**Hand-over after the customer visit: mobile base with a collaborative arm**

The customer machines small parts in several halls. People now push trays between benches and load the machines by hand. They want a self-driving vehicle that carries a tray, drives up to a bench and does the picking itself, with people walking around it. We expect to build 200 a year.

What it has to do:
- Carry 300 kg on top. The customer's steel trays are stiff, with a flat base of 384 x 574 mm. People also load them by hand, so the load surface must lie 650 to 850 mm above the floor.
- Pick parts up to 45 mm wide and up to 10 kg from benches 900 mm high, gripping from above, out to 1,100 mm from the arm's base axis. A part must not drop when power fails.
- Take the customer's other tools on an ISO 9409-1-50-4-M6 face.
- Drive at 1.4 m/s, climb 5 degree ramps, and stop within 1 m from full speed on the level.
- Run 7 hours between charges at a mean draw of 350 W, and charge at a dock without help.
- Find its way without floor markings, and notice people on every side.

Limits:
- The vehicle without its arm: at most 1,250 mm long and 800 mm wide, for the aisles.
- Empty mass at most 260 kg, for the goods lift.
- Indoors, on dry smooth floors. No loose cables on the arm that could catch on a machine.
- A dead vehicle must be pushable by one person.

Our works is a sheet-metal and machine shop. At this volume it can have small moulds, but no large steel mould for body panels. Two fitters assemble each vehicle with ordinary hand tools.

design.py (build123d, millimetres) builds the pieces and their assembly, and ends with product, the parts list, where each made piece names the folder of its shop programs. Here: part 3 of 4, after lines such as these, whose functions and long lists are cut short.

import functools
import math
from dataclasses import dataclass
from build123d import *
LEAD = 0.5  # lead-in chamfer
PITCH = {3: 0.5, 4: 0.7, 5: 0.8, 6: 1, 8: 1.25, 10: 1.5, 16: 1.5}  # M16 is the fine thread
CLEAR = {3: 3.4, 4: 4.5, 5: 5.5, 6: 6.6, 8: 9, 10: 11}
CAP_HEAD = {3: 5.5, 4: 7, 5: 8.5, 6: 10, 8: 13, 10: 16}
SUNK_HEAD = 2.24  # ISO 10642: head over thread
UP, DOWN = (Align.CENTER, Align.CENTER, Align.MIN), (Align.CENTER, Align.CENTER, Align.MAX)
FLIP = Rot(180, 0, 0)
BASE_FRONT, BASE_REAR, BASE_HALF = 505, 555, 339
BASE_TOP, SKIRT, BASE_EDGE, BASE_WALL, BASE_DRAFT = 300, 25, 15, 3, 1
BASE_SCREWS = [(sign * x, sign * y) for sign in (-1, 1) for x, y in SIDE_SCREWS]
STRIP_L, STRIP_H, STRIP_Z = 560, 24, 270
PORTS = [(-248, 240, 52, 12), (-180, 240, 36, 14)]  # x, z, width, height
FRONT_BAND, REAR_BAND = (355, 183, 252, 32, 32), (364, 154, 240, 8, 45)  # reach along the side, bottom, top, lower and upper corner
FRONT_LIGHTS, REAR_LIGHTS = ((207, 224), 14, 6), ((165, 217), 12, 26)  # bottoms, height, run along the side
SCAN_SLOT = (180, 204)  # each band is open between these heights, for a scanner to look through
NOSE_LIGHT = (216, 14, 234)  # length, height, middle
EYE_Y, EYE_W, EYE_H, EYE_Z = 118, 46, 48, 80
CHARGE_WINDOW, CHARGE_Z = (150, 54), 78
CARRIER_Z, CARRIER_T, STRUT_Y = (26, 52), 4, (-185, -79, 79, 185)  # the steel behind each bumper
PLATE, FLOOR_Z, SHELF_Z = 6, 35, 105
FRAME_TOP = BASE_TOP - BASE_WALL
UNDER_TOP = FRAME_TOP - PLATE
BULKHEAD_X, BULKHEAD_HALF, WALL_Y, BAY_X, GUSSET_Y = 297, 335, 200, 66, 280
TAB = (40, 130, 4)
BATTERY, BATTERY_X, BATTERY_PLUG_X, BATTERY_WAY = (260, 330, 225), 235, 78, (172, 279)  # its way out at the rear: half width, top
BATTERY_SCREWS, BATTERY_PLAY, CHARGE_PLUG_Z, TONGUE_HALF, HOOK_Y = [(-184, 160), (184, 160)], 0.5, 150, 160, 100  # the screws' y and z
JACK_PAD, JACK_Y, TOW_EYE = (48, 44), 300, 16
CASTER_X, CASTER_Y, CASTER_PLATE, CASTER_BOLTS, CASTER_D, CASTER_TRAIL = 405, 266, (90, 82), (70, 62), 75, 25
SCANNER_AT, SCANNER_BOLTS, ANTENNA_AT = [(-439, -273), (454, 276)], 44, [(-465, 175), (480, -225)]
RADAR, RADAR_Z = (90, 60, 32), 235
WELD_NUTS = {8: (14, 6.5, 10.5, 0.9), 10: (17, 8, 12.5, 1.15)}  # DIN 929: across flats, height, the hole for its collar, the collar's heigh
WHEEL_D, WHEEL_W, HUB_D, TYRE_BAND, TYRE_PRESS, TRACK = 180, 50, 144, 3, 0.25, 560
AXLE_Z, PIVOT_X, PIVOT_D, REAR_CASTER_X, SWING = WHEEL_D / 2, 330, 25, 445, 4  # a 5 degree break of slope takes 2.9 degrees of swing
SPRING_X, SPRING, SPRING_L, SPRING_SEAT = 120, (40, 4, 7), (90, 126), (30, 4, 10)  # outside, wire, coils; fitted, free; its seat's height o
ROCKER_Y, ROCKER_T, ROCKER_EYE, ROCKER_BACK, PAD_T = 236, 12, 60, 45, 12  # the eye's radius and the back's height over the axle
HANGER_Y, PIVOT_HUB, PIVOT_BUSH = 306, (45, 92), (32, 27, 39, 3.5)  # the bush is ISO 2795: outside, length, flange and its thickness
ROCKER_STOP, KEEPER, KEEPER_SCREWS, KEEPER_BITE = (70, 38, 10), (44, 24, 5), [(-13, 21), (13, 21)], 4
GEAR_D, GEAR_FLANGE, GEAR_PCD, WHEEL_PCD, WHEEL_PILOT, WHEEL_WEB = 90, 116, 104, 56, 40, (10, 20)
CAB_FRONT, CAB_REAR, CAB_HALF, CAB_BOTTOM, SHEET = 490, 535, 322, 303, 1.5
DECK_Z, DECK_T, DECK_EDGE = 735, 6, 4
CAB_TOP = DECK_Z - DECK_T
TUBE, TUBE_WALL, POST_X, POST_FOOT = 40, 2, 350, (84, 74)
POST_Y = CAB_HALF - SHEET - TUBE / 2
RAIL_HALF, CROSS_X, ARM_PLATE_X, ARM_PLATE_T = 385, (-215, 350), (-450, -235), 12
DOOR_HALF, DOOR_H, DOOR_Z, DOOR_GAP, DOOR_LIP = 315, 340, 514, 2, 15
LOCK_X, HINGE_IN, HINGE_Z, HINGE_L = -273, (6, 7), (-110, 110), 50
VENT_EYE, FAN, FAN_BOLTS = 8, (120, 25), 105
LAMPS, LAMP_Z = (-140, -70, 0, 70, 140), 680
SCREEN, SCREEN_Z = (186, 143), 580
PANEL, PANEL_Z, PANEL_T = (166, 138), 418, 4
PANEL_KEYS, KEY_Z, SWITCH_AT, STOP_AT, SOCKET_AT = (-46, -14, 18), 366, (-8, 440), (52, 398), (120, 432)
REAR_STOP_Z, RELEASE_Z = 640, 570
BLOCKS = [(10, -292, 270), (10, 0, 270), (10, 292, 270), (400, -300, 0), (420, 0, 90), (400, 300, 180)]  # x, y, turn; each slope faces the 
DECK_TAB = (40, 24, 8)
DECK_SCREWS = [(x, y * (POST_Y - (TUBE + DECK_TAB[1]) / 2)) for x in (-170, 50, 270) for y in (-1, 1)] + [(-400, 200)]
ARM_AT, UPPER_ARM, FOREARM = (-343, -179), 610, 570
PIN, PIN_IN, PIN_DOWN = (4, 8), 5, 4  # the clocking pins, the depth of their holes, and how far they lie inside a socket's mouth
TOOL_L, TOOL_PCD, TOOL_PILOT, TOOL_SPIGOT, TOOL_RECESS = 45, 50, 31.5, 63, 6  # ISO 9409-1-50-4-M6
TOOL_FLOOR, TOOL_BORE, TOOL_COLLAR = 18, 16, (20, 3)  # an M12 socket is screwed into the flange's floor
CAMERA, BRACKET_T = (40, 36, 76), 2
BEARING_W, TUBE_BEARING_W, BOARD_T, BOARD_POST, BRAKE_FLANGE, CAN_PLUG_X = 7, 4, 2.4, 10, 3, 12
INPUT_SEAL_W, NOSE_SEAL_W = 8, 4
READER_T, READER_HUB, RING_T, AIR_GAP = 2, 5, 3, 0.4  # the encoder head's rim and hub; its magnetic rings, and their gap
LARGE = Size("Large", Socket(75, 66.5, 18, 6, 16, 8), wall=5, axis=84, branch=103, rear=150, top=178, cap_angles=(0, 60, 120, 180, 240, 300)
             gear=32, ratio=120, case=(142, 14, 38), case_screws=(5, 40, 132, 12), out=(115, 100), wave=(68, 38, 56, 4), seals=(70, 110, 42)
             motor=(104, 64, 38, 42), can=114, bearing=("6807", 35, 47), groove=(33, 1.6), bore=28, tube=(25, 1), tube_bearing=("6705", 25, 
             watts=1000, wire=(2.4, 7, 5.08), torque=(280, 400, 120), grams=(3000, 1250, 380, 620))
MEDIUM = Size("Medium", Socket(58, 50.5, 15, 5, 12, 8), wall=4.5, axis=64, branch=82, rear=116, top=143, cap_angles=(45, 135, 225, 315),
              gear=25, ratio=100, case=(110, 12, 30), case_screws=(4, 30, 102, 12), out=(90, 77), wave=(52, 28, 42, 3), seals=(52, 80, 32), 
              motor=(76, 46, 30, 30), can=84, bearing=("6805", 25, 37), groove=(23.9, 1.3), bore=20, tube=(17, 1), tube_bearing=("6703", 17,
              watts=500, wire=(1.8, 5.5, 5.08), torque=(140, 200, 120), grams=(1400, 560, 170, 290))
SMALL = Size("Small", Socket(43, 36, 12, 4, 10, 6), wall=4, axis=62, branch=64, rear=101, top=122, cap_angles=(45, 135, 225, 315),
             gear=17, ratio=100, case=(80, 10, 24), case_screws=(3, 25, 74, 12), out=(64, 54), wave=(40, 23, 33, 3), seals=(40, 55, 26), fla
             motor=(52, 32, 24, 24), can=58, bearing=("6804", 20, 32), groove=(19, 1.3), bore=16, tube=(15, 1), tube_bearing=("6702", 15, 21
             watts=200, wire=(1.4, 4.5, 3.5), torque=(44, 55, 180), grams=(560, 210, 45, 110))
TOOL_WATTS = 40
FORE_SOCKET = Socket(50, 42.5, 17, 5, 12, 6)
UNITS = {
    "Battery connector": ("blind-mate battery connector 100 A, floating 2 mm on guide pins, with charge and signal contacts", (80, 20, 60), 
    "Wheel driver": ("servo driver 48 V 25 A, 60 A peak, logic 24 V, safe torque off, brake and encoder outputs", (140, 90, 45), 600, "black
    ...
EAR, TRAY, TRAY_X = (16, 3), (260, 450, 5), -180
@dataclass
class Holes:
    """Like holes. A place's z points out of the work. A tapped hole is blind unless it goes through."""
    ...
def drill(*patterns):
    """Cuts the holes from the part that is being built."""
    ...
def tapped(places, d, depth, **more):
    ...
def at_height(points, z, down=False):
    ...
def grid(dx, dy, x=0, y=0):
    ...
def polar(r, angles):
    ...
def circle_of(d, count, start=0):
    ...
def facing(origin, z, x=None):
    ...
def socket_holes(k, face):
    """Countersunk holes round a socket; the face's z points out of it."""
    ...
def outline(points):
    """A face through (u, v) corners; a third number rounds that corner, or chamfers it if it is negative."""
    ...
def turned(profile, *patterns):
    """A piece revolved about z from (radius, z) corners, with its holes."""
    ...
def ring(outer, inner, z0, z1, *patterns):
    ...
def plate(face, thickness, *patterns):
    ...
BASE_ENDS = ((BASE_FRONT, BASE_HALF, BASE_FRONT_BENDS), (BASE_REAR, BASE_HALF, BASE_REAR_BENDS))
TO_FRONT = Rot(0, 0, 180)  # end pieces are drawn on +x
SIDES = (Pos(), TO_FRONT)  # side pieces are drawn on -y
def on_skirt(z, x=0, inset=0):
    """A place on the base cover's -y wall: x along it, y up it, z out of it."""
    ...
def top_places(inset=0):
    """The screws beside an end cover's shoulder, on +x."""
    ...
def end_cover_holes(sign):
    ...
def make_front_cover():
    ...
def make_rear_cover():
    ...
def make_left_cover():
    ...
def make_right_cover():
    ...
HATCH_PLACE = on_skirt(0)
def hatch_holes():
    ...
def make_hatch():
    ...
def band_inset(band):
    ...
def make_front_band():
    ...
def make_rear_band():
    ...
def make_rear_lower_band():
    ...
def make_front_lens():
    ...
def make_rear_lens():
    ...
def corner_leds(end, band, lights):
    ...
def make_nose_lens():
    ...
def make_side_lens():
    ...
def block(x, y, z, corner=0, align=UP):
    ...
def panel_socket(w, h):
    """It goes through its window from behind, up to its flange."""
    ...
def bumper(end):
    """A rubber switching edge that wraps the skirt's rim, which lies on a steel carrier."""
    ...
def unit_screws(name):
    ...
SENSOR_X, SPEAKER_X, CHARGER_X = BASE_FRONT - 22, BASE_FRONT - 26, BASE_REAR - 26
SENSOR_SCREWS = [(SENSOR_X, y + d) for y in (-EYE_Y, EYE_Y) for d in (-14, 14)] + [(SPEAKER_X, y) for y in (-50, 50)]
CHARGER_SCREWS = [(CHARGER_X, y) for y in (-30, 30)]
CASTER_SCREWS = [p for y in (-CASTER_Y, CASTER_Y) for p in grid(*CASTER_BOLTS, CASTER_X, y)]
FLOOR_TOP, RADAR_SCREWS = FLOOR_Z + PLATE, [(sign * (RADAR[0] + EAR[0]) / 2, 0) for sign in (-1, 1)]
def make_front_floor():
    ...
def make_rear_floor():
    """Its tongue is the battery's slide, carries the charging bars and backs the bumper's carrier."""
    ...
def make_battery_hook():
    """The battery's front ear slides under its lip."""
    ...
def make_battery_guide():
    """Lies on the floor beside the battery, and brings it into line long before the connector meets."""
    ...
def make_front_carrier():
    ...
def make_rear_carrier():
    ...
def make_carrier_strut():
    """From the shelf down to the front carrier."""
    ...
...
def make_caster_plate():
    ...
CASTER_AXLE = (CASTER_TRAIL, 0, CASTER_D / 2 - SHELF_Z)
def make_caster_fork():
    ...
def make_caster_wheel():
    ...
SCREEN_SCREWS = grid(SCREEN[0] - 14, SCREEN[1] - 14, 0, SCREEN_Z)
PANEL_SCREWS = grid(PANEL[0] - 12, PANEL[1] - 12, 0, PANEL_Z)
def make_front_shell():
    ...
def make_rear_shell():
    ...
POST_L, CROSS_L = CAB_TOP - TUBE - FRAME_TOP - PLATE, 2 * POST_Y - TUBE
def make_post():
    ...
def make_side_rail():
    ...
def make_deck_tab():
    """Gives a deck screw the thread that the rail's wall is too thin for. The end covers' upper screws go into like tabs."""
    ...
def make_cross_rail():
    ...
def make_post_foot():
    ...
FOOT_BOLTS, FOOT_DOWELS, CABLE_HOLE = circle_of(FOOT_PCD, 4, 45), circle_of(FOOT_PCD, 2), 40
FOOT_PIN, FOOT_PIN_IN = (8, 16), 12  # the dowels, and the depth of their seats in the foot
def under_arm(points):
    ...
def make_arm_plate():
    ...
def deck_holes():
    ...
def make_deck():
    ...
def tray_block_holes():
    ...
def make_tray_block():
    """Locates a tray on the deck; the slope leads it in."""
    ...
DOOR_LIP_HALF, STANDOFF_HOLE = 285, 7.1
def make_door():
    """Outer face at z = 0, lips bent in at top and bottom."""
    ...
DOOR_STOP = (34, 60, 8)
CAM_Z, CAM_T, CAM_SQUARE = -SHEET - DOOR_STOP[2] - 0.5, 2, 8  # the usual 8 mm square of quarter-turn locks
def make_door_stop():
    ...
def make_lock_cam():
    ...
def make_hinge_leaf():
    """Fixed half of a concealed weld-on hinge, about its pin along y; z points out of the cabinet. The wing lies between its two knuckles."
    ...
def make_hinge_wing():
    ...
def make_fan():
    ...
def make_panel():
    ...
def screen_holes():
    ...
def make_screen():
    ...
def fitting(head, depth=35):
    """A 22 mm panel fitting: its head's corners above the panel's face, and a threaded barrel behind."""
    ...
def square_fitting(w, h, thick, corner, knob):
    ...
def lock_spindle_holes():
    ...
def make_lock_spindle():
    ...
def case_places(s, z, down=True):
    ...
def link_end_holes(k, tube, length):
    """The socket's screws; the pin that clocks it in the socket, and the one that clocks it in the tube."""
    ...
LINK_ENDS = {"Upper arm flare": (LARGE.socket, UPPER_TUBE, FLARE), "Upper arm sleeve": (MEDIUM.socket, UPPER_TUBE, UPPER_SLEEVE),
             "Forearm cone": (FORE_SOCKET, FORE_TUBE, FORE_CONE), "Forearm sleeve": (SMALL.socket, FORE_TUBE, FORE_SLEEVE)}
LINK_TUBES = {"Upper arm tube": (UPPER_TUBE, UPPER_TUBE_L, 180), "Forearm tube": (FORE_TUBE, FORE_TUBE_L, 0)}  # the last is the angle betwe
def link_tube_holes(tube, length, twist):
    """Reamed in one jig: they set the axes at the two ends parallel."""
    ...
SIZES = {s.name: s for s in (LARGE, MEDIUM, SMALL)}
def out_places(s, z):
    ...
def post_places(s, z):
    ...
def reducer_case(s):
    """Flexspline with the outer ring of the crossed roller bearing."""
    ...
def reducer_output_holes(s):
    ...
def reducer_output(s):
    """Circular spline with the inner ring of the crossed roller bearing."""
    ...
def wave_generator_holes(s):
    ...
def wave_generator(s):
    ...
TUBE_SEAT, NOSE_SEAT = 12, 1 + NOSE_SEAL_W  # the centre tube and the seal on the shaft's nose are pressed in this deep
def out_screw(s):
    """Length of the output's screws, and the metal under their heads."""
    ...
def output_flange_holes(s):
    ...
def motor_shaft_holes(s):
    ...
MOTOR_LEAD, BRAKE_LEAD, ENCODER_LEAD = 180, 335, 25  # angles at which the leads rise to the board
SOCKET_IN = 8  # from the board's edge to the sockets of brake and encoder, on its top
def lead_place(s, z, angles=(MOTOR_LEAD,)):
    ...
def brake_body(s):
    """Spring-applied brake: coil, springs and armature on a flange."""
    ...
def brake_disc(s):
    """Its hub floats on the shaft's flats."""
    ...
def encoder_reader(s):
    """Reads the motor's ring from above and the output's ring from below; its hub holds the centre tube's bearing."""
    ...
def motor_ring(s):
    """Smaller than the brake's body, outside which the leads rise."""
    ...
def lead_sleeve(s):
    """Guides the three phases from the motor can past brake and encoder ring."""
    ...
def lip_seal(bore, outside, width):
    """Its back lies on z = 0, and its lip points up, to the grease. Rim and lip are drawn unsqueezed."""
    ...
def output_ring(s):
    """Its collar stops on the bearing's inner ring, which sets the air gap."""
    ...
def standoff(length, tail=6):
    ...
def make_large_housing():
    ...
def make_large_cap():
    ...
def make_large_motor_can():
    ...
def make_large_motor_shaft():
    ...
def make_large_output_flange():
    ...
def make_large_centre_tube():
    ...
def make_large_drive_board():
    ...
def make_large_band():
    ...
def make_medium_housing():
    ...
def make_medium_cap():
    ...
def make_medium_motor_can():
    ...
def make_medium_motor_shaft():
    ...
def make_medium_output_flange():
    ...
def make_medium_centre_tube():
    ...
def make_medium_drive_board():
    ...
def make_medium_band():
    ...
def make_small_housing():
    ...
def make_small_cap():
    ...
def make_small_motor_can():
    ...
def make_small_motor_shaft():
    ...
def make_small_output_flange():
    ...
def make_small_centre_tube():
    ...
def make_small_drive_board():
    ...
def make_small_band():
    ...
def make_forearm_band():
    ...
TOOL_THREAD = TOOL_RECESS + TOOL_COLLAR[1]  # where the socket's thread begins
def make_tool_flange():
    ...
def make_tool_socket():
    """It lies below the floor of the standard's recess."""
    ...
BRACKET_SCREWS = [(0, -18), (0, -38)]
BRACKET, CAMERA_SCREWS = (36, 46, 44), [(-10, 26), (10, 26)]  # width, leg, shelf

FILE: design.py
def make_camera_bracket():
    """An angle: its leg lies on the gripper's end at y = 0, the camera hangs under its shelf."""
    w, leg, reach = BRACKET
    t = BRACKET_T
    section = Plane.YZ * outline([(0, -leg), (t, -leg), (t, 4, t), (reach, 4), (reach, 4 + t), (0, 4 + t, 2 * t)])
    with BuildPart() as part:
        extrude(section, w / 2, both=True)
        drill(Holes([facing((x, t, z), (0, 1, 0)) for x, z in BRACKET_SCREWS], CLEAR[4], t), Holes([facing((0, t, -8), (0, 1, 0))], 6, t), Holes(at_height(CAMERA_SCREWS, 4 + t), CLEAR[3], t))
    return part.part


def camera_holes():
    return [tapped(at_height([(x, 0) for x, _ in CAMERA_SCREWS], 0), 3, 6, through=True)]


def make_camera():
    with BuildPart() as camera:
        Box(*CAMERA, align=DOWN)
        fillet(camera.edges().filter_by(Axis.Z), 4)
        Cylinder(14, CAMERA[2] + 12, align=DOWN)
        drill(*camera_holes())
    return camera.part


# ---------------------------------------------------------------- standard parts

def screw_shape(kind, d, length):
    if kind == "ISO10642":
        top, head = 0, [(d / 2, -0.62 * d), (SUNK_HEAD * d / 2, 0), (0, 0)]
    elif kind == "ISO7380":
        top, head = 0.55 * d, [(d / 2, 0), (0.95 * d, 0), (0.95 * d, 0.1 * d), (0.72 * d, 0.38 * d), (0.4 * d, 0.55 * d), (0, 0.55 * d)]
    else:
        top, head = d, [(d / 2, 0), (CAP_HEAD[d] / 2, 0), (CAP_HEAD[d] / 2, d, -0.1 * d), (0, d)]
    blank = turned([(0, -length), (d / 2, -length, -0.12 * d), *head])
    with BuildPart() as screw:
        add(blank)
        with BuildSketch(Plane.XY.offset(top)):
            RegularPolygon((0.4 if kind == "ISO4762" else 0.3) * d, 6, major_radius=False)
        extrude(amount=-0.4 * d, mode=Mode.SUBTRACT)
    return screw.part


def nut(across, bore, height):
    with BuildSketch() as face:
        RegularPolygon(across / 2, 6, major_radius=False)
        Circle(bore / 2, mode=Mode.SUBTRACT)
    return plate(face.sketch, height)


def weld_nut(d):
    across, height, hole, collar = WELD_NUTS[d]
    hexagon, spigot = nut(across, d, height), ring(hole - 0.1, d, -collar, 0)
    with BuildPart() as part:
        add([hexagon, spigot])
    return part.part


def dowel(d, length):
    return turned([(0, 0), (d / 2, 0, -0.1 * d), (d / 2, length, -0.1 * d), (0, length)])


# ---------------------------------------------------------------- the parts list, the places and the order of assembly

X, Y, Z = Vector(1, 0, 0), Vector(0, 1, 0), Vector(0, 0, 1)
WHITE, PALE_BLUE, NAVY, CYAN, TOOL_GREY = "#eeeeec", "#aebfdd", "#1d2f6e", "#40f0f4", "#8d8b88"
BODY_PAINT, ARM_PAINT, FRAME_PAINT = "#dcdcda paint", f"{WHITE} paint", "dark grey paint"
S235, DC01, C45, AL, AL_SHEET, AL_CAST = "mild steel S235", "steel DC01", "steel C45", "aluminium 6061-T6", "aluminium 5052-H32", "aluminium A356"

pieces, makers, places, bodies = {}, {}, {}, {"chassis": []}
joins, joints, stops, couples, springs, drives, cables, order = [], [], [], [], [], [], [], []


def xyz(v):
    return [round(c, 4) + 0.0 for c in (v.position if isinstance(v, Location) else Vector(v))]


def along(place, v=Z):
    return (place * Pos(v)).position - place.position


def threads(patterns):
    return [{"male": False, "d": h.d, "pitch": PITCH[h.d], "from": xyz(p), "to": xyz(p * Pos(0, 0, -h.depth))} for h in patterns for p in h.places]


def made(name, maker, material, finish, folder=None, **more):
    pieces[name], makers[name] = {"folder": folder or name.lower().replace(" ", "_"), "material": material, "finish": finish, **more}, maker
    return name


def bought(name, maker, what, grams=None, finish="steel", **more):
    pieces[name], makers[name] = {"bought": what, "finish": finish, **({"grams": grams} if grams else {}), **more}, maker
    return name


def copy_of(name, place, body="chassis"):
    places.setdefault(name, []).append(place)
    copy = f"{name}-{len(places[name])}"
    bodies.setdefault(body, []).append(copy)
    return copy


def copies(name):
    shape = makers[name]()
    return [shape.moved(place) for place in places[name]]


def put(steps, names, way=None, travel=200):
    steps.append({"put": list(names), **({"from": xyz(way), "travel": travel} if way else {})})


def fit(steps, name, place, way=None, body="chassis", to=(), how="weld", travel=200):
    """Puts one copy in from that way, and joins it to others."""
    copy = copy_of(name, place, body)
    put(steps, [copy], way, travel)
    joins.extend([copy, other, how] for other in to)
    return copy


def group(steps, name, inner, way, travel=200):
    """What was built aside goes in as one."""
    order.append({"group": name, "steps": inner})
    put(steps, ["@" + name], way, travel)


SCREW_KINDS = {"cap": "ISO4762", "sunk": "ISO10642", "button": "ISO7380"}


def screws(steps, kind, d, length, spots, body="chassis", travel=None, painted=False):
    # Cap screws are class 12.9, the others A2-70; their thread locker is not drawn
    finish = BODY_PAINT if painted else "blackened steel" if kind == "cap" else "stainless steel"
    name = bought(f"{kind.capitalize()} screw M{d}x{length}", lambda: screw_shape(SCREW_KINDS[kind], d, length), f"{SCREW_KINDS[kind]} M{d}x{length}", finish=finish)
    ways = {}
    for spot in spots:
        ways.setdefault(tuple(xyz(along(spot))), []).append(copy_of(name, spot, body))
    for way, names in ways.items():
        put(steps, names, way, travel or length + 5)


def on(frame, spots, lift=0):
    return [frame * spot * Pos(0, 0, lift) for spot in spots]


def hinge(name, parent, child, at, axis, **more):
    joints.append({"name": name, "type": "hinge", "on": parent, "moves": child, "at": xyz(at), "axis": xyz(axis), **more})


def cable(d, *points, finish="black rubber"):
    """Points are (place, direction or None) on the chassis, or (place, direction, body)."""
    spots = [Vector(xyz(p[0])) for p in points]
    ways = [Vector(p[1]) if p[1] else spots[min(i + 1, len(spots) - 1)] - spots[max(i - 1, 0)] for i, p in enumerate(points)]
    cables.append({"d": d, "finish": finish, "through": [[p[2] if len(p) > 2 else "chassis", xyz(spot), xyz(way.normalized())] for p, spot, way in zip(points, spots, ways)]})


def weld_nuts(d, spots, host):
    _, height, _, collar = WELD_NUTS[d]
    thread = [{"male": False, "d": d, "pitch": PITCH[d], "from": [0, 0, -collar], "to": [0, 0, height]}]
    name = bought(f"Weld nut M{d}", lambda: weld_nut(d), f"hexagon weld nut M{d} with collar", round(0.1 * d * d), FRAME_PAINT, material=S235, threads=thread)
    for spot in spots:
        fit(order, name, spot, along(spot), to=[host], travel=20)


def steel(name, maker):
    return made(name, maker, S235, FRAME_PAINT)


def upright(y, thickness=PLATE):
    """For a plate that is drawn in x and z, with its middle at y."""
    return Pos(0, y + thickness / 2, 0) * Rot(90, 0, 0)

def weld_chassis():
    walls = [fit(order, steel("Side wall", make_side_wall), upright(-WALL_Y - PLATE / 2))]
    floors = [fit(order, steel(name, maker), Pos(0, 0, FLOOR_Z), Y, to=walls, travel=420) for name, maker in (("Front floor", make_front_floor), ("Rear floor", make_rear_floor))]
    for y in (-HOOK_Y, HOOK_Y):
        fit(order, steel("Battery hook", make_battery_hook), Pos(BATTERY_X - BATTERY[0] / 2 - EAR[0] - 1, 0, FLOOR_TOP) * upright(y), Z, to=floors[1:])
    for place in (Pos(0, 0, FLOOR_TOP), Pos(0, 0, FLOOR_TOP + PLATE) * FLIP):
        fit(order, steel("Battery guide", make_battery_guide), place, Z, to=floors[1:])
    walls.append(fit(order, "Side wall", upright(WALL_Y + PLATE / 2), Y, to=floors))
    across = facing((BULKHEAD_X, 0, 0), X, Y)
    front = fit(order, steel("Bulkhead", make_bulkhead), TO_FRONT * across, -X, to=[*walls, floors[0]])
    rear = fit(order, steel("Rear bulkhead", make_rear_bulkhead), across, Z, to=[*walls, floors[1]], travel=300)
    shelf = fit(order, steel("Front shelf", make_front_shelf), TO_FRONT * Pos(0, 0, SHELF_Z), -X, to=[front])
    weld_nuts(8, on(TO_FRONT, at_height(CASTER_SCREWS, SHELF_Z + PLATE)), shelf)
    for side, ends in zip(SIDES, ((front, rear), (rear, front))):
        for sign, bulkhead in zip((-1, 1), ends):
            place = side * HATCH_PLACE * Pos(sign * (BULKHEAD_X - TAB[0] / 2), TAB_Z, -BASE_WALL - TAB[2]) * Rot(0, 0, 90 + 90 * sign)
            fit(order, steel("Hatch tab", make_hatch_tab), place, along(place), to=[bulkhead])
    for turn, bulkhead in ((TO_FRONT, front), (Pos(), rear)):
        for place in on(turn, top_places(BASE_WALL + DECK_TAB[2])):
            fit(order, made("Cover tab", make_deck_tab, S235, FRAME_PAINT, "deck_tab"), place, along(place), to=[bulkhead])
        for y in (-JACK_Y, JACK_Y):
            fit(order, steel("Jack pad", make_jack_pad), turn * Pos(BULKHEAD_X + PLATE - JACK_PAD[0] / 2, y, FLOOR_Z - PLATE), -Z, to=[bulkhead])
    struts = [fit(order, steel("Carrier strut", make_carrier_strut), TO_FRONT * upright(y), -Z, to=[shelf]) for y in STRUT_Y]
    fit(order, steel("Front carrier", make_front_carrier), TO_FRONT, -X, to=[front, *struts])
    fit(order, steel("Rear carrier", make_rear_carrier), Pos(), X, to=[rear, floors[1]])
    ribs, stop_z = [], round(AXLE_Z + PIVOT_X * math.sin(math.radians(SWING)) + ROCKER_EYE, 1)
    for sign, wall in zip((-1, 1), walls):
        ledge = lambda x, z: Pos(x, sign * (WALL_Y + PLATE), z) * Rot(0, 0, 90 - 90 * sign)
        fit(order, steel("Rocker stop", make_rocker_stop), ledge(0, stop_z), sign * Y, to=[wall])
        bracket = fit(order, made("Spring bracket", make_rocker_stop, S235, FRAME_PAINT, "rocker_stop"), ledge(SPRING_X, SPRING_Z[1] + SPRING_SEAT[1]), sign * Y, to=[wall])
        fit(order, steel("Spring seat", make_spring_seat), Pos(SPRING_X, sign * ROCKER_Y, SPRING_Z[1]) * FLIP, -Z, to=[bracket])
        fit(order, steel("Rear gusset", make_rear_gusset), upright(sign * (WALL_Y + PLATE / 2)), X, to=[rear], travel=130)
        ribs += [fit(order, steel("Gusset", make_gusset), TO_FRONT * upright(sign * GUSSET_Y), -X, to=[front, shelf]),
                 fit(order, steel("Hanger", make_hanger), upright(sign * (HANGER_Y + PLATE / 2)), X, to=[rear])]
    top = fit(order, steel("Top plate", make_top_plate), Pos(0, 0, UNDER_TOP), Z, to=[*walls, front, rear, *ribs])
    weld_nuts(10, at_height(CABINET_BOLTS, UNDER_TOP, down=True), top)


def fit_caster(x, y, body, screw):
    what, n = "swivel caster 75 mm, polyurethane, 200 kg", len(places.get("Caster plate", [])) + 1
    top, axle = Pos(x, y, SHELF_Z), Pos(x, y, SHELF_Z) * Pos(*CASTER_AXLE) * Rot(90, 0, 0)
    put(order, [copy_of(bought("Caster plate", make_caster_plate, what, 400, "zinc steel"), top, body), copy_of(bought("Caster fork", make_caster_fork, what, 450, "zinc steel"), top, f"caster fork {n}"),
                copy_of(bought("Caster wheel", make_caster_wheel, what, 400, "dark grey plastic"), axle, f"caster wheel {n}")], -Z)
    screws(order, "cap", 8, screw, on(top, at_height(grid(*CASTER_BOLTS), -4, down=True)), body, travel=120)
    hinge(f"caster swivel {n}", body, f"caster fork {n}", top, Z)
    hinge(f"caster wheel {n}", f"caster fork {n}", f"caster wheel {n}", axle, Y)


def fit_wheel_drive(side, sign):
    """The body stands on the front casters and the two pivots, which lie 115 behind the middle of the tray: with 300 kg on it the nose stays down to 3 m/s2, and the tyres slip before that.
    Each rocker shares its pivot's load between drive wheel and caster, and its spring adds to the drive wheel's share, which is a quarter to a third of the weight, laden or not."""
    arm, wheel, out, steps = f"{side} rocker", f"{side} wheel", sign * Y, []
    axle, pivot = facing((0, 0, AXLE_Z), out, X), facing((PIVOT_X, 0, AXLE_Z), out, -sign * X)
    rocker = fit(steps, steel("Rocker", make_rocker), Pos(0, 0, AXLE_Z) * upright(sign * ROCKER_Y, ROCKER_T), body=arm)
    sleeve = fit(steps, steel("Pivot hub", make_pivot_hub), pivot * Pos(0, 0, PIVOT_Y), out, arm, [rocker])
    fit(steps, steel("Caster pad", make_caster_pad), Pos(REAR_CASTER_X, sign * ROCKER_Y, SHELF_Z), -Z, arm, [rocker])
    low, high = (Pos(SPRING_X, sign * ROCKER_Y, z) for z in SPRING_Z)
    fit(steps, "Spring seat", low, Z, arm, [rocker])
    bush = bought("Pivot bush", make_pivot_bush, "flanged sintered bronze bush 25 x 32 x 27", 65, "bronze", material="sintered bronze")
    for end in (Pos(), FLIP):
        place = pivot * Pos(0, 0, PIVOT_Y) * end * Pos(0, 0, PIVOT_HUB[1] / 2)
        fit(steps, bush, place, along(place), arm, [sleeve], "press")
    spring = fit(steps, made("Rocker spring", make_rocker_spring, "spring steel", "black paint"), low, Z, arm)
    springs.append({"copy": spring, "from": [arm, xyz(low)], "to": ["chassis", xyz(high)]})
    group(order, arm, steps, -Z)
    fit(order, made("Pivot pin", make_pivot_pin, "alloy steel 42CrMo4", "steel"), pivot, out)
    fit(order, made("Pin keeper", make_pin_keeper, S235, "zinc steel"), pivot * Pos(0, 0, KEEPER_Y), Z, travel=40)
    screws(order, "cap", 6, 10, on(pivot, at_height(KEEPER_SCREWS, KEEPER_Y + KEEPER[2])))
    fit_caster(REAR_CASTER_X, sign * ROCKER_Y, arm, 16)
    what = "servo gear motor 48 V 750 W, planetary 20:1, flange output, encoder, spring brake 24 V 2.4 N m on a lead of its own"
    motor = [copy_of(bought("Wheel motor", make_gear_motor, what, 5800, "black paint"), axle, arm),
             copy_of(bought("Wheel motor output", make_gear_output, what, 900, threads=threads(gear_output_holes())), axle, wheel)]
    put(order, motor, out, 260)
    screws(order, "cap", 5, 16, on(axle, at_height(circle_of(GEAR_PCD, 6), GEAR_FACE + 6)), arm)
    steps, rim = [], axle * Pos(0, 0, WHEEL_Y)
    hub = fit(steps, made("Wheel hub", make_wheel_hub, AL, "aluminium"), rim, body=wheel)
    what = f"press-on tyre {WHEEL_D} x {WHEEL_W} x {HUB_D}, polyurethane bonded to a steel band"
    tyre = [copy_of(bought("Tyre", make_tyre, what, 460, "dark grey rubber", material="TPU"), rim, wheel), copy_of(bought("Tyre band", make_tyre_band, what, 540, material=S235), rim, wheel)]
    put(steps, tyre, out)
    joins.append([tyre[1], hub, "press"])
    group(order, f"{side} wheel", steps, out)
    screws(order, "cap", 6, 20, on(rim, wheel_hub_holes()[0].places), wheel)
    hinge(arm, "chassis", arm, pivot * Pos(0, 0, PIVOT_Y), Y, range=[-SWING, SWING])
    hinge(wheel, arm, wheel, rim * Pos(0, 0, WHEEL_W / 2), Y)
    n = 1 + (sign > 0)
    stops.extend([{"joint": arm, "at": -SWING, "between": [f"Caster pad-{n}", f"Rear gusset-{n}"]}, {"joint": arm, "at": SWING, "between": [rocker, f"Rocker stop-{n}"]}])
    drives.append({"joint": wheel, "by": motor, "rated": 43, "peak": 120, "speed": 890, "brake": True})


UNIT_LEVELS = {"front floor": FLOOR_TOP, "rear floor": FLOOR_TOP, "top": FRAME_TOP, "tray": FRAME_TOP + TRAY[2]}


def fit_units(*hosts):
    """The fuses lie inside the left door, the release battery inside the right one."""
    for name, (what, _, grams, finish, screw, host, where) in UNITS.items():
        for x, y, turn in where if host in hosts else ():
            place = Pos(x, y, UNIT_LEVELS[host]) * Rot(0, 0, turn)
            fit(order, bought(name, functools.partial(unit, name), what, grams, finish), place, X if host == "rear floor" else Z, travel=300)
            screws(order, "cap", screw, screw + 4, on(place, at_height(unit_screws(name), EAR[1])))


BARS = [facing((CHARGER_X + CHARGE_BLOCK[0] / 2, 0, CHARGE_Z + dz), X, Y) for dz in BAR_Z]
LUGS = [bar * Pos(0, 0, POST_END) * FLIP for bar in BARS]


def fit_battery():
    """It goes into the finished vehicle, and comes out the same way: rear cover off, charge block unplugged and off, two screws out from the rear."""
    what = "LiFePO4 battery 48 V 64 Ah with management board, protection and thermistor"
    fit(order, bought("Battery", make_battery, what, 34500, "blue paint"), Pos(BATTERY_X, 0, FLOOR_TOP), X, travel=480)
    screws(order, "cap", 6, 10, [facing((BULKHEAD_X + PLATE + EAR[1], y, z), X) for y, z in BATTERY_SCREWS], travel=280)
    steps = []
    holder = fit(steps, made("Charge block", make_charge_block, "acetal (POM)", "black plastic"), Pos(CHARGER_X, 0, FLOOR_TOP))
    for bar, lug in zip(BARS, LUGS):
        fit(steps, made("Charge post", make_charge_post, "brass C360", "nickel"), bar, -X, to=[holder], how="press")
        fit(steps, made("Charge bar", make_charge_bar, "copper", "nickel"), bar, X)
        for holes, d in zip(charge_bar_holes(), (3, 4)):
            screws(steps, "sunk", d, 12, on(bar, holes.places))
        fit(steps, bought("Cable lug", make_cable_lug, "tinned tube cable lug 6 mm2, M5, crimped on its lead", 4, "nickel", material="copper"), lug, -X)
        screws(steps, "cap", 5, 10, [lug * Pos(0, 0, CABLE_LUG[1])])
    group(order, "charge block", steps, X)
    screws(order, "cap", 5, 70, at_height(CHARGER_SCREWS, FLOOR_TOP + CHARGE_BLOCK[2]))


def fit_sensors():
    scanner = bought("Scanner", make_scanner, "safety laser scanner 270 deg, 24 V 4 W, two stop outputs and Ethernet", 670, "black plastic", threads=threads([hung_holes([(-SCANNER_BOLTS / 2, 0), (SCANNER_BOLTS / 2, 0)])]))
    antenna = bought("Antenna", make_antenna, "screw-mount antenna 2.4 and 5 GHz, with coaxial lead", 45, "black plastic", threads=threads([hung_holes([(0, 0)])]))
    for name, spots in ((scanner, SCANNER_AT), (antenna, ANTENNA_AT)):
        for x, y in spots:
            fit(order, name, Pos(x, y, UNDER_TOP), math.copysign(1, x) * X)
    screws(order, "sunk", 5, 12, on(Pos(0, 0, UNDER_TOP), top_holes()[2].places))
    for side in SIDES:
        place = side * facing((0, -WALL_Y - PLATE, RADAR_Z), -Y, X)
        fit(order, bought("Side radar", make_radar, "safety radar 110 deg, 4 m, 24 V 3 W, two outputs", 220, "yellow plastic"), place, along(place))
        screws(order, "cap", 4, 8, on(place, at_height(RADAR_SCREWS, EAR[1])))
    eye, speaker = [(0, -14), (0, 14)], [(0, -50), (0, 50)]
    for y in (-EYE_Y, EYE_Y):
        fit(order, bought("Obstacle sensor", lambda: hung_box(36, 54, 52, eye, 22), "3D obstacle camera 24 V 3 W", 140, "black plastic", threads=threads([hung_holes(eye)])), Pos(-SENSOR_X, y, SHELF_Z), -X)
    fit(order, bought("Speaker", lambda: hung_box(40, 134, 50, speaker), "voice speaker 24 V 10 W", 260, "black plastic", threads=threads([hung_holes(speaker)])), Pos(-SPEAKER_X, 0, SHELF_Z), -X)
    screws(order, "cap", 5, 12, on(TO_FRONT, at_height(SENSOR_SCREWS, SHELF_Z + PLATE)))


def leds(name, maker, grams):
    return bought(name, maker, f"LED strip 24 V cyan, {name.lower()}", grams, "white plastic")


def fit_end_covers():
    """Each slides in under the cabinet and over its carrier; its six screws go in from outside."""
    ends = ((TO_FRONT, "Front", BASE_ENDS[0], FRONT_BAND, FRONT_LIGHTS, make_front_cover, make_front_band, make_front_lens),
            (Pos(), "Rear", BASE_ENDS[1], REAR_BAND, REAR_LIGHTS, make_rear_cover, make_rear_band, make_rear_lens))
    for turn, word, end, band_sizes, lights, cover_maker, band_maker, lens_maker in ends:
        steps, out = [], along(turn, X)
        cover = fit(steps, made(f"{word} cover", cover_maker, "ABS", BODY_PAINT), Pos())
        band_copy = fit(steps, made(f"{word} band", band_maker, "acrylic", f"{NAVY} plastic"), turn, out, to=[cover], how="glue")
        for z in lights[0]:
            host = band_copy if z > SCAN_SLOT[1] else fit(steps, made("Rear lower band", make_rear_lower_band, "acrylic", f"{NAVY} plastic"), turn, out, to=[cover], how="glue")
            for side, place in ((1, turn * Pos(0, 0, z)), (-1, turn * Pos(0, 0, z + lights[1]) * FLIP)):
                corner = along(turn, Vector(1, side, 0)).normalized()
                lens = fit(steps, made(f"{word} lens", lens_maker, "acrylic", f"{CYAN} plastic"), place, corner, to=[host], how="glue")
                fit(steps, leds(f"{word} corner light", functools.partial(corner_leds, end, band_sizes, lights), 8), place, -corner, to=[lens], how="glue")
        if word == "Front":
            nose = facing((band_inset(FRONT_BAND) + BASE_WALL - BASE_FRONT, 0, NOSE_LIGHT[2]), -X, Y)
            lens = fit(steps, made("Nose lens", make_nose_lens, "acrylic", f"{CYAN} plastic"), nose, -X, to=[band_copy], how="glue")
            fit(steps, leds("Nose light", lambda: block(NOSE_LIGHT[0] - 16, 10, 3, align=DOWN), 8), nose, X, to=[lens], how="glue")
        edge = bought(f"{word} bumper", functools.partial(bumper, end), f"safety edge switch 24 V, two channels, {word.lower()} bumper", 320, "black rubber", material="rubber EPDM")
        fit(steps, edge, turn, -Z, to=[cover], how="glue")
        group(order, f"{word.lower()} cover", steps, out, 300)
        screws(order, "sunk", 4, 8, end_cover_holes(out.X)[0].places, painted=True)


def fit_side_covers():
    """Their screws lie just inside the doors."""
    for side, word, maker, ports in zip(SIDES, ("Left", "Right"), (make_left_cover, make_right_cover), (PORTS, [])):
        steps, place, hatch = [], side * on_skirt(STRIP_Z, inset=BASE_WALL), side * HATCH_PLACE
        cover = fit(steps, made(f"{word} cover", maker, "ABS", BODY_PAINT), side)
        lens = fit(steps, made("Side lens", make_side_lens, "acrylic", f"{CYAN} plastic"), place, along(place), to=[cover], how="glue")
        fit(steps, leds("Side light", lambda: block(STRIP_L - 20, 12, 3, align=DOWN), 22), place, -along(place), to=[lens], how="glue")
        for (x, z, w, h), name, what in zip(ports, ("USB port", "Network port"), ("twin USB panel socket", "RJ45 panel socket")):
            fit(steps, bought(name, functools.partial(panel_socket, w, h), what, 10, "#5a5870 plastic"), on_skirt(z, x), -along(place), to=[cover], how="glue")
        group(order, f"{word.lower()} cover", steps, along(side, -Y))
        fit(order, made("Hatch", make_hatch, "ABS", BODY_PAINT), hatch, along(hatch))
        screws(order, "sunk", 4, 8, on(hatch, hatch_holes()[0].places), painted=True)
    screws(order, "button", 5, 8, at_height(BASE_SCREWS, BASE_TOP))


BARREL_THREAD = [{"male": True, "d": 22, "pitch": 1.5, "from": [0, 0, -1], "to": [0, 0, -9]}]


def panel_nut(steps, place, wall, body="chassis"):
    name = bought("Panel nut", lambda: nut(27, 22, 4), "panel nut M22 x 1.5", 5, "zinc steel", threads=[{"male": False, "d": 22, "pitch": 1.5, "from": [0, 0, 0], "to": [0, 0, 4]}])
    fit(steps, name, place * Pos(0, 0, -wall - 4), -along(place), body)


def fit_cabinet():
    steps, painted = [], lambda name, maker, grade=S235: made(name, maker, grade, BODY_PAINT)
    level, rails, posts = CAB_TOP - TUBE / 2, [], []
    side_rail = lambda y: facing((0, y, level), X, Y)
    rails.append(fit(steps, painted("Side rail", make_side_rail), side_rail(-POST_Y)))
    cross = [fit(steps, painted("Cross rail", make_cross_rail), facing((x, 0, level), Y, X), Y, to=rails) for x in CROSS_X]
    rails.append(fit(steps, "Side rail", side_rail(POST_Y), Y, to=cross))
    fit(steps, painted("Arm plate", make_arm_plate), Pos(0, 0, CAB_TOP - ARM_PLATE_T), Z, to=[*rails, cross[0]])
    for x, y in DECK_SCREWS[:-1]:
        fit(steps, painted("Deck tab", make_deck_tab), Pos(x, y, CAB_TOP - DECK_TAB[2]), Z, to=[rails[y > 0]])
    for place in POSTS:
        posts.append(fit(steps, painted("Post", make_post), place * Pos(0, 0, PLATE + POST_L / 2), -Z, to=[rails[place.position.Y > 0]]))
        fit(steps, painted("Post foot", make_post_foot), place, -Z, to=posts[-1:])
    doors = [facing((0, sign * CAB_HALF, DOOR_Z), sign * Y, X) for sign in (-1, 1)]
    wings, what = [], f"concealed weld-on hinge {HINGE_L} mm, three knuckles"
    for n, (side, door) in enumerate(zip(("left", "right"), doors)):
        fit(steps, painted("Door stop", make_door_stop), door * Pos(DOOR_STOP[0] / 2 - POST_X + TUBE / 2, 0, -SHEET - DOOR_STOP[2]), X, to=[posts[n]])
        wings.append([])
        for z in HINGE_Z:
            pin = door * Pos(DOOR_HALF - HINGE_IN[0], z, -HINGE_IN[1])
            pair = [copy_of(bought("Hinge leaf", make_hinge_leaf, what, 45, BODY_PAINT, material=S235), pin), copy_of(bought("Hinge wing", make_hinge_wing, what, 25, BODY_PAINT, material=S235), pin, f"{side} door")]
            put(steps, pair, -X)
            joins.append([pair[0], posts[n + 2], "weld"])
            wings[-1].append(pair[1])
    front = fit(steps, painted("Front shell", make_front_shell, DC01), TO_FRONT, -X, to=[*posts[:2], *rails])
    fit(steps, painted("Rear shell", make_rear_shell, DC01), Pos(), X, to=[*posts[2:], *rails, front])  # the seam is ground flush
    leaves = [fit(steps, painted("Door", make_door, DC01), door, along(door), f"{side} door", pair) for side, door, pair in zip(("left", "right"), doors, wings)]
    for side, door, leaf in zip(("left", "right"), doors, leaves):
        body, out, lock = f"{side} door", along(door), door * Pos(LOCK_X, 0)
        bolts = on(door, at_height(grid(FAN_BOLTS, FAN_BOLTS), 0, down=True))
        for bolt in bolts:
            fit(steps, bought("Fan standoff", lambda: ring(STANDOFF_HOLE, 4, 0, 8), "STANDOFF M4x8", finish=BODY_PAINT), bolt, out, body, [leaf], "press")
        fit(steps, bought("Fan", make_fan, "fan 120 x 25, 24 V 3 W, with filter", 160, "black plastic"), door * Pos(0, 0, -8), -out, body)
        screws(steps, "cap", 4, 30, on(Pos(), bolts, 8 + FAN[1]), body)
        what = "quarter-turn lock with detent, M22"
        barrel = lambda: turned([(7.05, -9), (11, -9), (11, 0), (13.5, 0), (13.5, 1.9, 1), (7.05, 1.9)])
        pair = [copy_of(bought("Lock barrel", barrel, what, 25, "black paint", threads=BARREL_THREAD), lock, body),
                copy_of(bought("Lock spindle", make_lock_spindle, what, 15, "black paint", threads=threads(lock_spindle_holes())), lock, f"{side} lock")]
        put(steps, pair, out)
        panel_nut(steps, lock, SHEET, body)
        fit(steps, made("Lock cam", make_lock_cam, DC01, "zinc steel"), lock * Pos(0, 0, CAM_Z - CAM_T), -out, f"{side} lock")
        behind = lock * Pos(0, 0, CAM_Z - CAM_T) * FLIP
        fit(steps, bought("Cam washer", lambda: ring(15, 5.3, 0, 1.2), "washer 5.3 x 15 x 1.2", 1.5, "zinc steel"), behind, -out, f"{side} lock")
        screws(steps, "button", 5, 8, [behind * Pos(0, 0, 1.2)], f"{side} lock")
        swing = round(2 * math.degrees(math.atan((HINGE_IN[0] + DOOR_GAP) / HINGE_IN[1])), 1)
        hinge(body, "chassis", body, door * Pos(DOOR_HALF - HINGE_IN[0], 0, -HINGE_IN[1]), along(door, Y), range=[0, swing], after={f"{side} lock": 90}, holds_by="hand")
        hinge(f"{side} lock", body, f"{side} lock", lock, out, range=[0, 90], holds_by=pair)
        stops.extend([{"joint": body, "at": 0, "between": [leaf, f"Door stop-{leaves.index(leaf) + 1}"]}, {"joint": body, "at": swing, "between": [leaf, "Rear shell-1"]}])
    wall = lambda y, z, lift=0: facing((-CAB_FRONT - lift, y, z), -X, -Y)
    fit(steps, bought("Screen", make_screen, "touch screen 7 inch 24 V 7 W", 600, "#1c1e1c plastic", threads=threads(screen_holes())), wall(0, SCREEN_Z), -X)
    fit(steps, made("Panel", make_panel, AL_SHEET, "black paint"), wall(0, PANEL_Z), -X)
    screws(steps, "button", 3, 5, [wall(y, z, -SHEET) * FLIP for y, z in SCREEN_SCREWS + PANEL_SCREWS])
    part = lambda name, maker, what, grams, finish: bought(name, maker, what, grams, finish, threads=BARREL_THREAD)
    button = part("Green button", lambda: fitting([(13.5, 0), (13.5, 2.5, 1), (10, 2.5), (10, 4.5, 1.5), (0, 4.5)]), "lit push button 22 mm, 24 V", 30, "#2f9e68 plastic")
    stop = part("Stop button", lambda: fitting([(14, 0), (14, 10), (9, 10), (9, 17), (20, 20), (20, 31, 7), (0, 33)], 45), "emergency stop button 22 mm, two break contacts", 60, "#b01410 plastic")
    switch = part("Main switch", lambda: square_fitting(56, 62, 6, 4, (10, 42, 16)), "battery main switch 100 A", 140, "#b4b4b4 plastic")
    socket = part("Charge socket", lambda: square_fitting(54, 62, 20, 10, (22, 22, 3)), "manual charging socket 48 V 30 A with flap", 90, "#2a62b8 plastic")
    release = part("Release switch", lambda: square_fitting(30, 30, 6, 6, (8, 24, 12)), "selector switch 22 mm with spring return, 24 V 3 A, one make and two break contacts", 45, "black plastic")
    rear_wall = lambda z: facing((CAB_REAR, 0, z), X, Y)
    for name, place, thick in [*[(button, wall(y, LAMP_Z), SHEET) for y in LAMPS], *[(button, wall(y, KEY_Z, PANEL_T), PANEL_T) for y in PANEL_KEYS], (switch, wall(*SWITCH_AT, PANEL_T), PANEL_T),
                               (stop, wall(*STOP_AT, PANEL_T), PANEL_T), (stop, rear_wall(REAR_STOP_Z), SHEET), (release, rear_wall(RELEASE_Z), SHEET), (socket, wall(*SOCKET_AT), SHEET)]:
        fit(steps, name, place, along(place))
        panel_nut(steps, place, thick)
    group(order, "cabinet", steps, Z)
    screws(order, "cap", 10, 20, at_height(CABINET_BOLTS, FRAME_TOP + PLATE), travel=480)


def fit_deck():
    level = Pos(0, 0, CAB_TOP)
    deck = fit(order, made("Deck", make_deck, AL, "#c6c6c5 paint"), level, Z)
    screws(order, "sunk", 4, 12, on(level, deck_holes()[0].places))
    bush = lambda: turned([(15, 0, 1), (CABLE_HOLE / 2 + 0.5, 0, -LEAD), (CABLE_HOLE / 2 + 0.5, DECK_T), (24, DECK_T), (24, DECK_T + 2, 1), (15, DECK_T + 2, 1)])
    fit(order, bought("Deck grommet", bush, "open cable grommet 40 x 30", 6, "black rubber", material="rubber EPDM"), level * Pos(*ARM_AT), Z, to=[deck], how="press")
    for x, y, turn in BLOCKS:
        place = Pos(x, y, DECK_Z) * Rot(0, 0, turn) * Pos(0, 2)
        fit(order, made("Tray block", make_tray_block, AL, "#b8b8b8 paint"), place, Z)
        screws(order, "cap", 4, 16, on(place, tray_block_holes()[0].places, -5))
    for spot in at_height(under_arm(FOOT_DOWELS), CAB_TOP):
        fit(order, bought("Foot dowel", lambda: dowel(*FOOT_PIN), f"ISO2338 {FOOT_PIN[0]}x{FOOT_PIN[1]}"), spot, Z, to=[deck], how="press")


JOINT_PIECES = {
    "housing": (make_large_housing, make_medium_housing, make_small_housing),
    "motor can": (make_large_motor_can, make_medium_motor_can, make_small_motor_can),
    "motor shaft": (make_large_motor_shaft, make_medium_motor_shaft, make_small_motor_shaft),
    "output flange": (make_large_output_flange, make_medium_output_flange, make_small_output_flange),
    "centre tube": (make_large_centre_tube, make_medium_centre_tube, make_small_centre_tube),
    "drive board": (make_large_drive_board, make_medium_drive_board, make_small_drive_board),
    "cap": (make_large_cap, make_medium_cap, make_small_cap),
}


def joint_piece(s, word, material, finish):
    return made(f"{s.name} {word}", JOINT_PIECES[word][list(SIZES).index(s.name)], material, finish)


def clocking_pin(steps, hole, body, host):
    fit(steps, bought("Clocking pin", lambda: dowel(*PIN), f"ISO2338 {PIN[0]}x{PIN[1]}"), hole * Pos(0, 0, -PIN_IN), along(hole), body, [host], "press", 20)


def ball_bearing(steps, name, sizes, width, place, way, outer_body, inner_body):
    """Puts both rings in, and gives the outer and the inner."""
    number, bore, outside = sizes
    what, split_at = f"BEARING {number}" if "6800" <= number <= "6805" else f"ball bearing {number}, {bore} x {outside} x {width}", bore / 2 + min(2, (outside - bore) / 4)
    race = lambda seat, r, half: turned([(seat, 0), (r, 0), (r, width / 2 - half), (r + 0.6, width / 2 - half), (r + 0.6, width / 2 + half), (r, width / 2 + half), (r, width), (seat, width)])
    rings = [copy_of(bought(f"{name} outer ring", lambda: race(outside / 2, split_at, 1.03), what), place, outer_body),
             copy_of(bought(f"{name} inner ring", lambda: race(bore / 2, split_at - 0.1, 1), what), place, inner_body)]
    put(steps, rings, way)
    return rings

def build_joint(name, s, frame, out, fixed, moving):
    """One joint, built aside in its housing, without its cap. fixed is the housing's body, moving the output's; out is the output's frame.
    Three lip seals shut the gear's grease in: on the output, on the motor shaft's flange and on its nose. The sealant on the reducer's faces is not drawn"""
    steps, back, spin, size = [], along(frame), f"{name} rotor", s.name
    own, bore = functools.partial(joint_piece, s), s.bearing[1]

    def seal(to, word, sizes, grade, place, body, host):
        piece = bought(f"{size} {word}", functools.partial(lip_seal, *sizes), "rotary shaft seal {} x {} x {}".format(*sizes), round(sizes[1] * sizes[2] / 40), "black rubber", material=grade)
        fit(to, piece, place, back if word == "nose seal" else -back, body, [host], "press")

    shell_copy = fit(steps, own("housing", AL_CAST, ARM_PAINT), frame, body=fixed)
    motor, inner = f"frameless servo motor {s.motor[0]} x {s.motor[2]}, 48 V {s.watts} W", []
    can = fit(inner, own("motor can", AL, "aluminium"), frame, body=fixed)
    stator = fit(inner, bought(f"{size} stator", lambda: ring(*s.motor[:2], s.stator_z, s.stator_end), motor, s.grams[1], "copper"), frame, -back, fixed, [can], "glue")
    seal(inner, "input seal", (*s.seals[:2], INPUT_SEAL_W), "rubber FKM", frame * Pos(0, 0, s.seal_end) * FLIP, fixed, can)
    sleeve = bought(f"{size} lead sleeve", functools.partial(lead_sleeve, s), f"glass-fibre tube {s.wire[1]:g} x 0.5", 1, "white plastic")
    fit(inner, sleeve, frame * lead_place(s, 0)[0], back, fixed, [can], "glue")
    group(steps, f"{name} stator", inner, -back)

    inner, what = [], f"hollow strain wave reducer size {s.gear}, {s.ratio}:1, with crossed roller bearing"
    gear = lambda word, maker, share, **more: bought(f"{size} {word}", functools.partial(maker, s), what, round(share * s.grams[0]), **more)
    reducer = [copy_of(gear("flexspline", reducer_case, 0.45), frame, fixed), copy_of(gear("circular spline", reducer_output, 0.35, threads=threads(reducer_output_holes(s))), out, moving),
               copy_of(gear("wave generator", wave_generator, 0.2, threads=threads(wave_generator_holes(s))), frame, spin)]
    put(inner, reducer)
    shaft = fit(inner, own("motor shaft", C45, "steel"), frame, back, spin)
    screws(inner, "cap", s.wave[3], 10 + 2 * (s.wave[3] > 3), on(frame, motor_shaft_holes(s)[0].places), spin)
    rotor = fit(inner, bought(f"{size} rotor", lambda: ring(s.motor[1] - 1, s.motor[3], s.stator_z + 3, s.stator_end - 3), motor, s.grams[2], "nickel"), frame, back, spin, [shaft], "glue")
    floating = ball_bearing(inner, f"{size} bearing", s.bearing, BEARING_W, frame, -back, moving, spin)
    group(steps, f"{name} reducer", inner, -back)
    screws(steps, "cap", *s.case_screws[:2], on(frame, case_places(s, s.case[1])), fixed)
    locating = ball_bearing(steps, f"{size} bearing", s.bearing, BEARING_W, frame * Pos(0, 0, s.bearing_z), back, fixed, spin)
    joins.extend([[floating[1], shaft, "press"], [locating[0], can, "press"], [locating[1], shaft, "press"]])
    thick = round(s.groove[1] - 0.1, 1)
    clip = bought(f"{size} retaining ring", lambda: ring(bore + 3.4, s.groove[0], 0, thick), f"spiral retaining ring for shaft {bore}, {thick} thick", round(bore / 10, 1), material="spring steel", flexible=True)
    steps.append({"put": [copy_of(clip, frame * Pos(0, 0, s.can_end), spin)], "in_place": "wound"})
    # the seal maker cuts this narrow ring to order
    seal(steps, "seal", (s.out[0], s.case[0], s.case[1] - s.case_screws[0] - 2), "rubber NBR", frame * Pos(0, 0, 1), fixed, shell_copy)

    what = f"spring-applied brake 24 V {s.brake[3]} W, {s.brake[2]} N m"
    put(steps, [copy_of(bought(f"{size} brake", functools.partial(brake_body, s), what, round(0.85 * s.grams[3]), "blackened steel"), frame, fixed),
                copy_of(bought(f"{size} brake disc", functools.partial(brake_disc, s), what, round(0.15 * s.grams[3])), frame, spin)], back)

    def posts(z, length):
        tail = 8 if length > BOARD_POST else 6
        thread = [{"male": True, "d": 3, "pitch": 0.5, "from": [0, 0, 0], "to": [0, 0, -tail]}, {"male": False, "d": 3, "pitch": 0.5, "from": [0, 0, length], "to": [0, 0, length - 6]}]
        name = bought(f"Standoff M3x{length:g}", lambda: standoff(length, tail), f"hexagon standoff M3 x {length:g}, male and female", round(0.18 * length, 1), "brass", threads=thread)
        put(steps, [copy_of(name, p, fixed) for p in on(frame, post_places(s, z))], back)

    posts(s.can_end + BRAKE_FLANGE, s.reader_z - s.can_end - BRAKE_FLANGE)
    magnet = lambda word, maker, kind: bought(f"{size} {word} ring", functools.partial(maker, s), f"magnetic encoder ring on a steel hub, {kind}", round(0.6 * s.posts), "dark grey plastic")
    fit(steps, magnet("motor", motor_ring, f"incremental, bore {bore - 2} H5"), frame, back, spin, [shaft], "press")

    inner = []
    flange = fit(inner, own("output flange", AL, "aluminium"), out, body=moving)
    tube = fit(inner, own("centre tube", "stainless steel 304", "stainless steel"), out, back, moving, [flange], "press")
    seal(inner, "nose seal", (bore, s.seals[2], NOSE_SEAL_W), "rubber NBR", out * Pos(0, 0, -NOSE_SEAT), moving, flange)
    clocking_pin(inner, out * output_flange_holes(s)[2].places[0], moving, flange)
    group(steps, f"{name} output", inner, -back)
    length, grip = out_screw(s)
    screws(steps, "cap", s.case_screws[0], length, on(out, out_places(s, -grip)), moving)
    head = fit(steps, bought(f"{size} encoder head", functools.partial(encoder_reader, s), f"dual encoder read head {s.can} mm, 3.3 V, BiSS", round(s.can / 3), "blue plastic"), frame, back, fixed)
    steady = ball_bearing(steps, f"{size} tube bearing", s.tube_bearing, TUBE_BEARING_W, frame * Pos(0, 0, s.reader_z + READER_HUB - TUBE_BEARING_W), back, fixed, moving)
    joins.extend([[steady[0], head, "press"], [steady[1], tube, "press"]])
    posts(s.reader_z + READER_T, BOARD_POST)
    fit(steps, magnet("output", output_ring, f"absolute, bore {s.tube[0]} H5"), out, back, moving, [tube], "press")
    fit(steps, own("drive board", "FR4", "green plastic"), frame * Pos(0, 0, s.board_z), back, fixed)
    screws(steps, "cap", 3, 6, on(frame, post_places(s, s.board_z + BOARD_T)), fixed)
    order.append({"group": name, "steps": steps})

    hinge(spin, fixed, spin, frame * Pos(0, 0, s.stator_z), back)
    couples.append({"follows": spin, "drive": name, "ratio": -s.ratio - 1 if s is LARGE else s.ratio + 1, "between": [reducer[2], reducer[0 if s is LARGE else 1]], "unit": True})
    drives.append({"joint": name, "by": [stator, rotor], "rated": s.torque[0], "peak": s.torque[1], "speed": s.torque[2], "brake": True})
    for angle, starts, finish in ((BRAKE_LEAD, (s.can_end + BRAKE_FLANGE, s.reader_z + READER_T), "red rubber"), (ENCODER_LEAD, (s.reader_z + READER_T,), "grey rubber")):
        turn = frame * Rot(0, 0, angle)  # round the board's edge, and down into a socket on top
        spot = lambda r, z, way: (turn * Pos(r, 0, s.board_z + z), along(turn, way), fixed)
        cable(1.6, *[(frame * lead_place(s, z, [angle])[0], back, fixed) for z in starts], spot(s.board - 2.5, -4, X), spot(s.board + 3, 1.5, Z), spot(s.board + 3, 8, Z),
              spot(s.board + 1.5 - SOCKET_IN / 2, 13.5, -X), spot(s.board - SOCKET_IN, 8, -Z), finish=finish)
    d, _, pitch = s.wire
    for i, (u, v) in zip((-1, 0, 1), polar(0.6 * d, (300, 180, 60))):  # the phases, round the board's edge into their terminal
        rise = lambda z: (frame * lead_place(s, z)[0] * Pos(u, v), back, fixed)
        spot = lambda r, z, way, spread=1: (frame * Pos(-r, i * pitch * spread, s.board_z + z), along(frame, way), fixed)
        cable(d, rise(s.stator_end), rise(s.reader_z + READER_T), spot(s.board - 2, -3.5, -X, 0.7), spot(s.board + 3, 1.5, Z), spot(s.board - 3, 6.5, X), finish="orange rubber")


BANDS = {LARGE.r: ("Large band", make_large_band), MEDIUM.r: ("Medium band", make_medium_band), SMALL.r: ("Small band", make_small_band), FORE_SOCKET.r: ("Forearm band", make_forearm_band)}
BAND_COLOURS = {"Upper arm ring": PALE_BLUE, "Forearm ring": PALE_BLUE, "Tool band": TOOL_GREY}


def close_socket(steps, k, face, body, coloured=None):
    """Screws all round, and the band stretched over them."""
    screws(steps, "sunk", k.screw, k.length, on(Pos(), socket_holes(k, face).places, -k.sunk), body)
    plain, maker = BANDS[k.r]
    name = made(coloured or plain, maker, "silicone", f"{BAND_COLOURS.get(coloured, WHITE)} rubber", plain.lower().replace(" ", "_"))
    steps.append({"put": [copy_of(name, face, body)], "in_place": "opened"})  # a closed ring, stretched over the neighbour and slid back


def build_tube(name, maker, ends, near, far, body):
    """Both ends are bonded in, and pinned before the glue sets; the pins lie flush under the paint."""
    steps, way, fittings = [], along(near), []
    start = near * Pos(0, 0, LINK_ENDS[ends[0][0]][2])
    fittings.append(fit(steps, made(*ends[0], AL, ARM_PAINT), near, body=body))
    tube = fit(steps, made(name, maker, AL, ARM_PAINT), start, way, body, fittings, "glue")
    fittings.append(fit(steps, made(*ends[1], AL, ARM_PAINT), far, way, body, [tube], "glue"))
    for fitting_copy, (end, _), face, hole in zip(fittings, ends, (near, far), on(start, link_tube_holes(*LINK_TUBES[name])[0].places)):
        fit(steps, bought("Link pin", lambda: dowel(*PIN), f"ISO2338 {PIN[0]}x{PIN[1]}", finish=ARM_PAINT), hole * Pos(0, 0, -PIN[1]), along(hole), body, [fitting_copy, tube], "press", 20)
        clocking_pin(steps, face * link_end_holes(*LINK_ENDS[end])[1].places[0], body, fitting_copy)
    order.append({"group": name.lower(), "steps": steps})


TOOL_CONVERTER, TOOL_CONVERTER_X, TERMINATOR, TERMINATOR_X = (25.4, 25.4, 10.2), 17.5, (8, 12, 6), -24


def build_tool_flange(tool):
    """The tool gets a protected 24 V and the bus from a socket, so that it can be changed. The bus ends here; the tool's lead is a short stub."""
    steps = []
    flange = fit(steps, made("Tool flange", make_tool_flange, AL, f"{TOOL_GREY} paint"), tool, body="hand")
    socket_threads = [{"male": True, "d": TOOL_BORE, "pitch": PITCH[TOOL_BORE], "from": [0, 0, TOOL_THREAD], "to": [0, 0, TOOL_FLOOR - 1]},
                      {"male": False, "d": 12, "pitch": 1, "from": [0, 0, TOOL_RECESS], "to": [0, 0, TOOL_RECESS + 9]}]
    fit(steps, bought("Tool socket", make_tool_socket, "five-pole M12 panel socket, 4 A, body M16 x 1.5", 12, "nickel", threads=socket_threads), tool, -Z, "hand")
    converter = bought("Tool converter", lambda: block(*TOOL_CONVERTER, 2), f"DC converter 18 to 75 V in, 24 V {TOOL_WATTS} W, short-circuit proof", 20, "black plastic")
    fit(steps, converter, tool * Pos(TOOL_CONVERTER_X, 0, TOOL_FLOOR), Z, "hand", [flange], "glue")
    terminator = bought("Bus terminator", lambda: block(*TERMINATOR, 1), "potted CAN terminator 120 ohm, with leads", 2, "blue plastic")
    fit(steps, terminator, tool * Pos(TERMINATOR_X, 0, TOOL_FLOOR), Z, "hand", [flange], "glue")
    order.append({"group": "tool flange", "steps": steps})
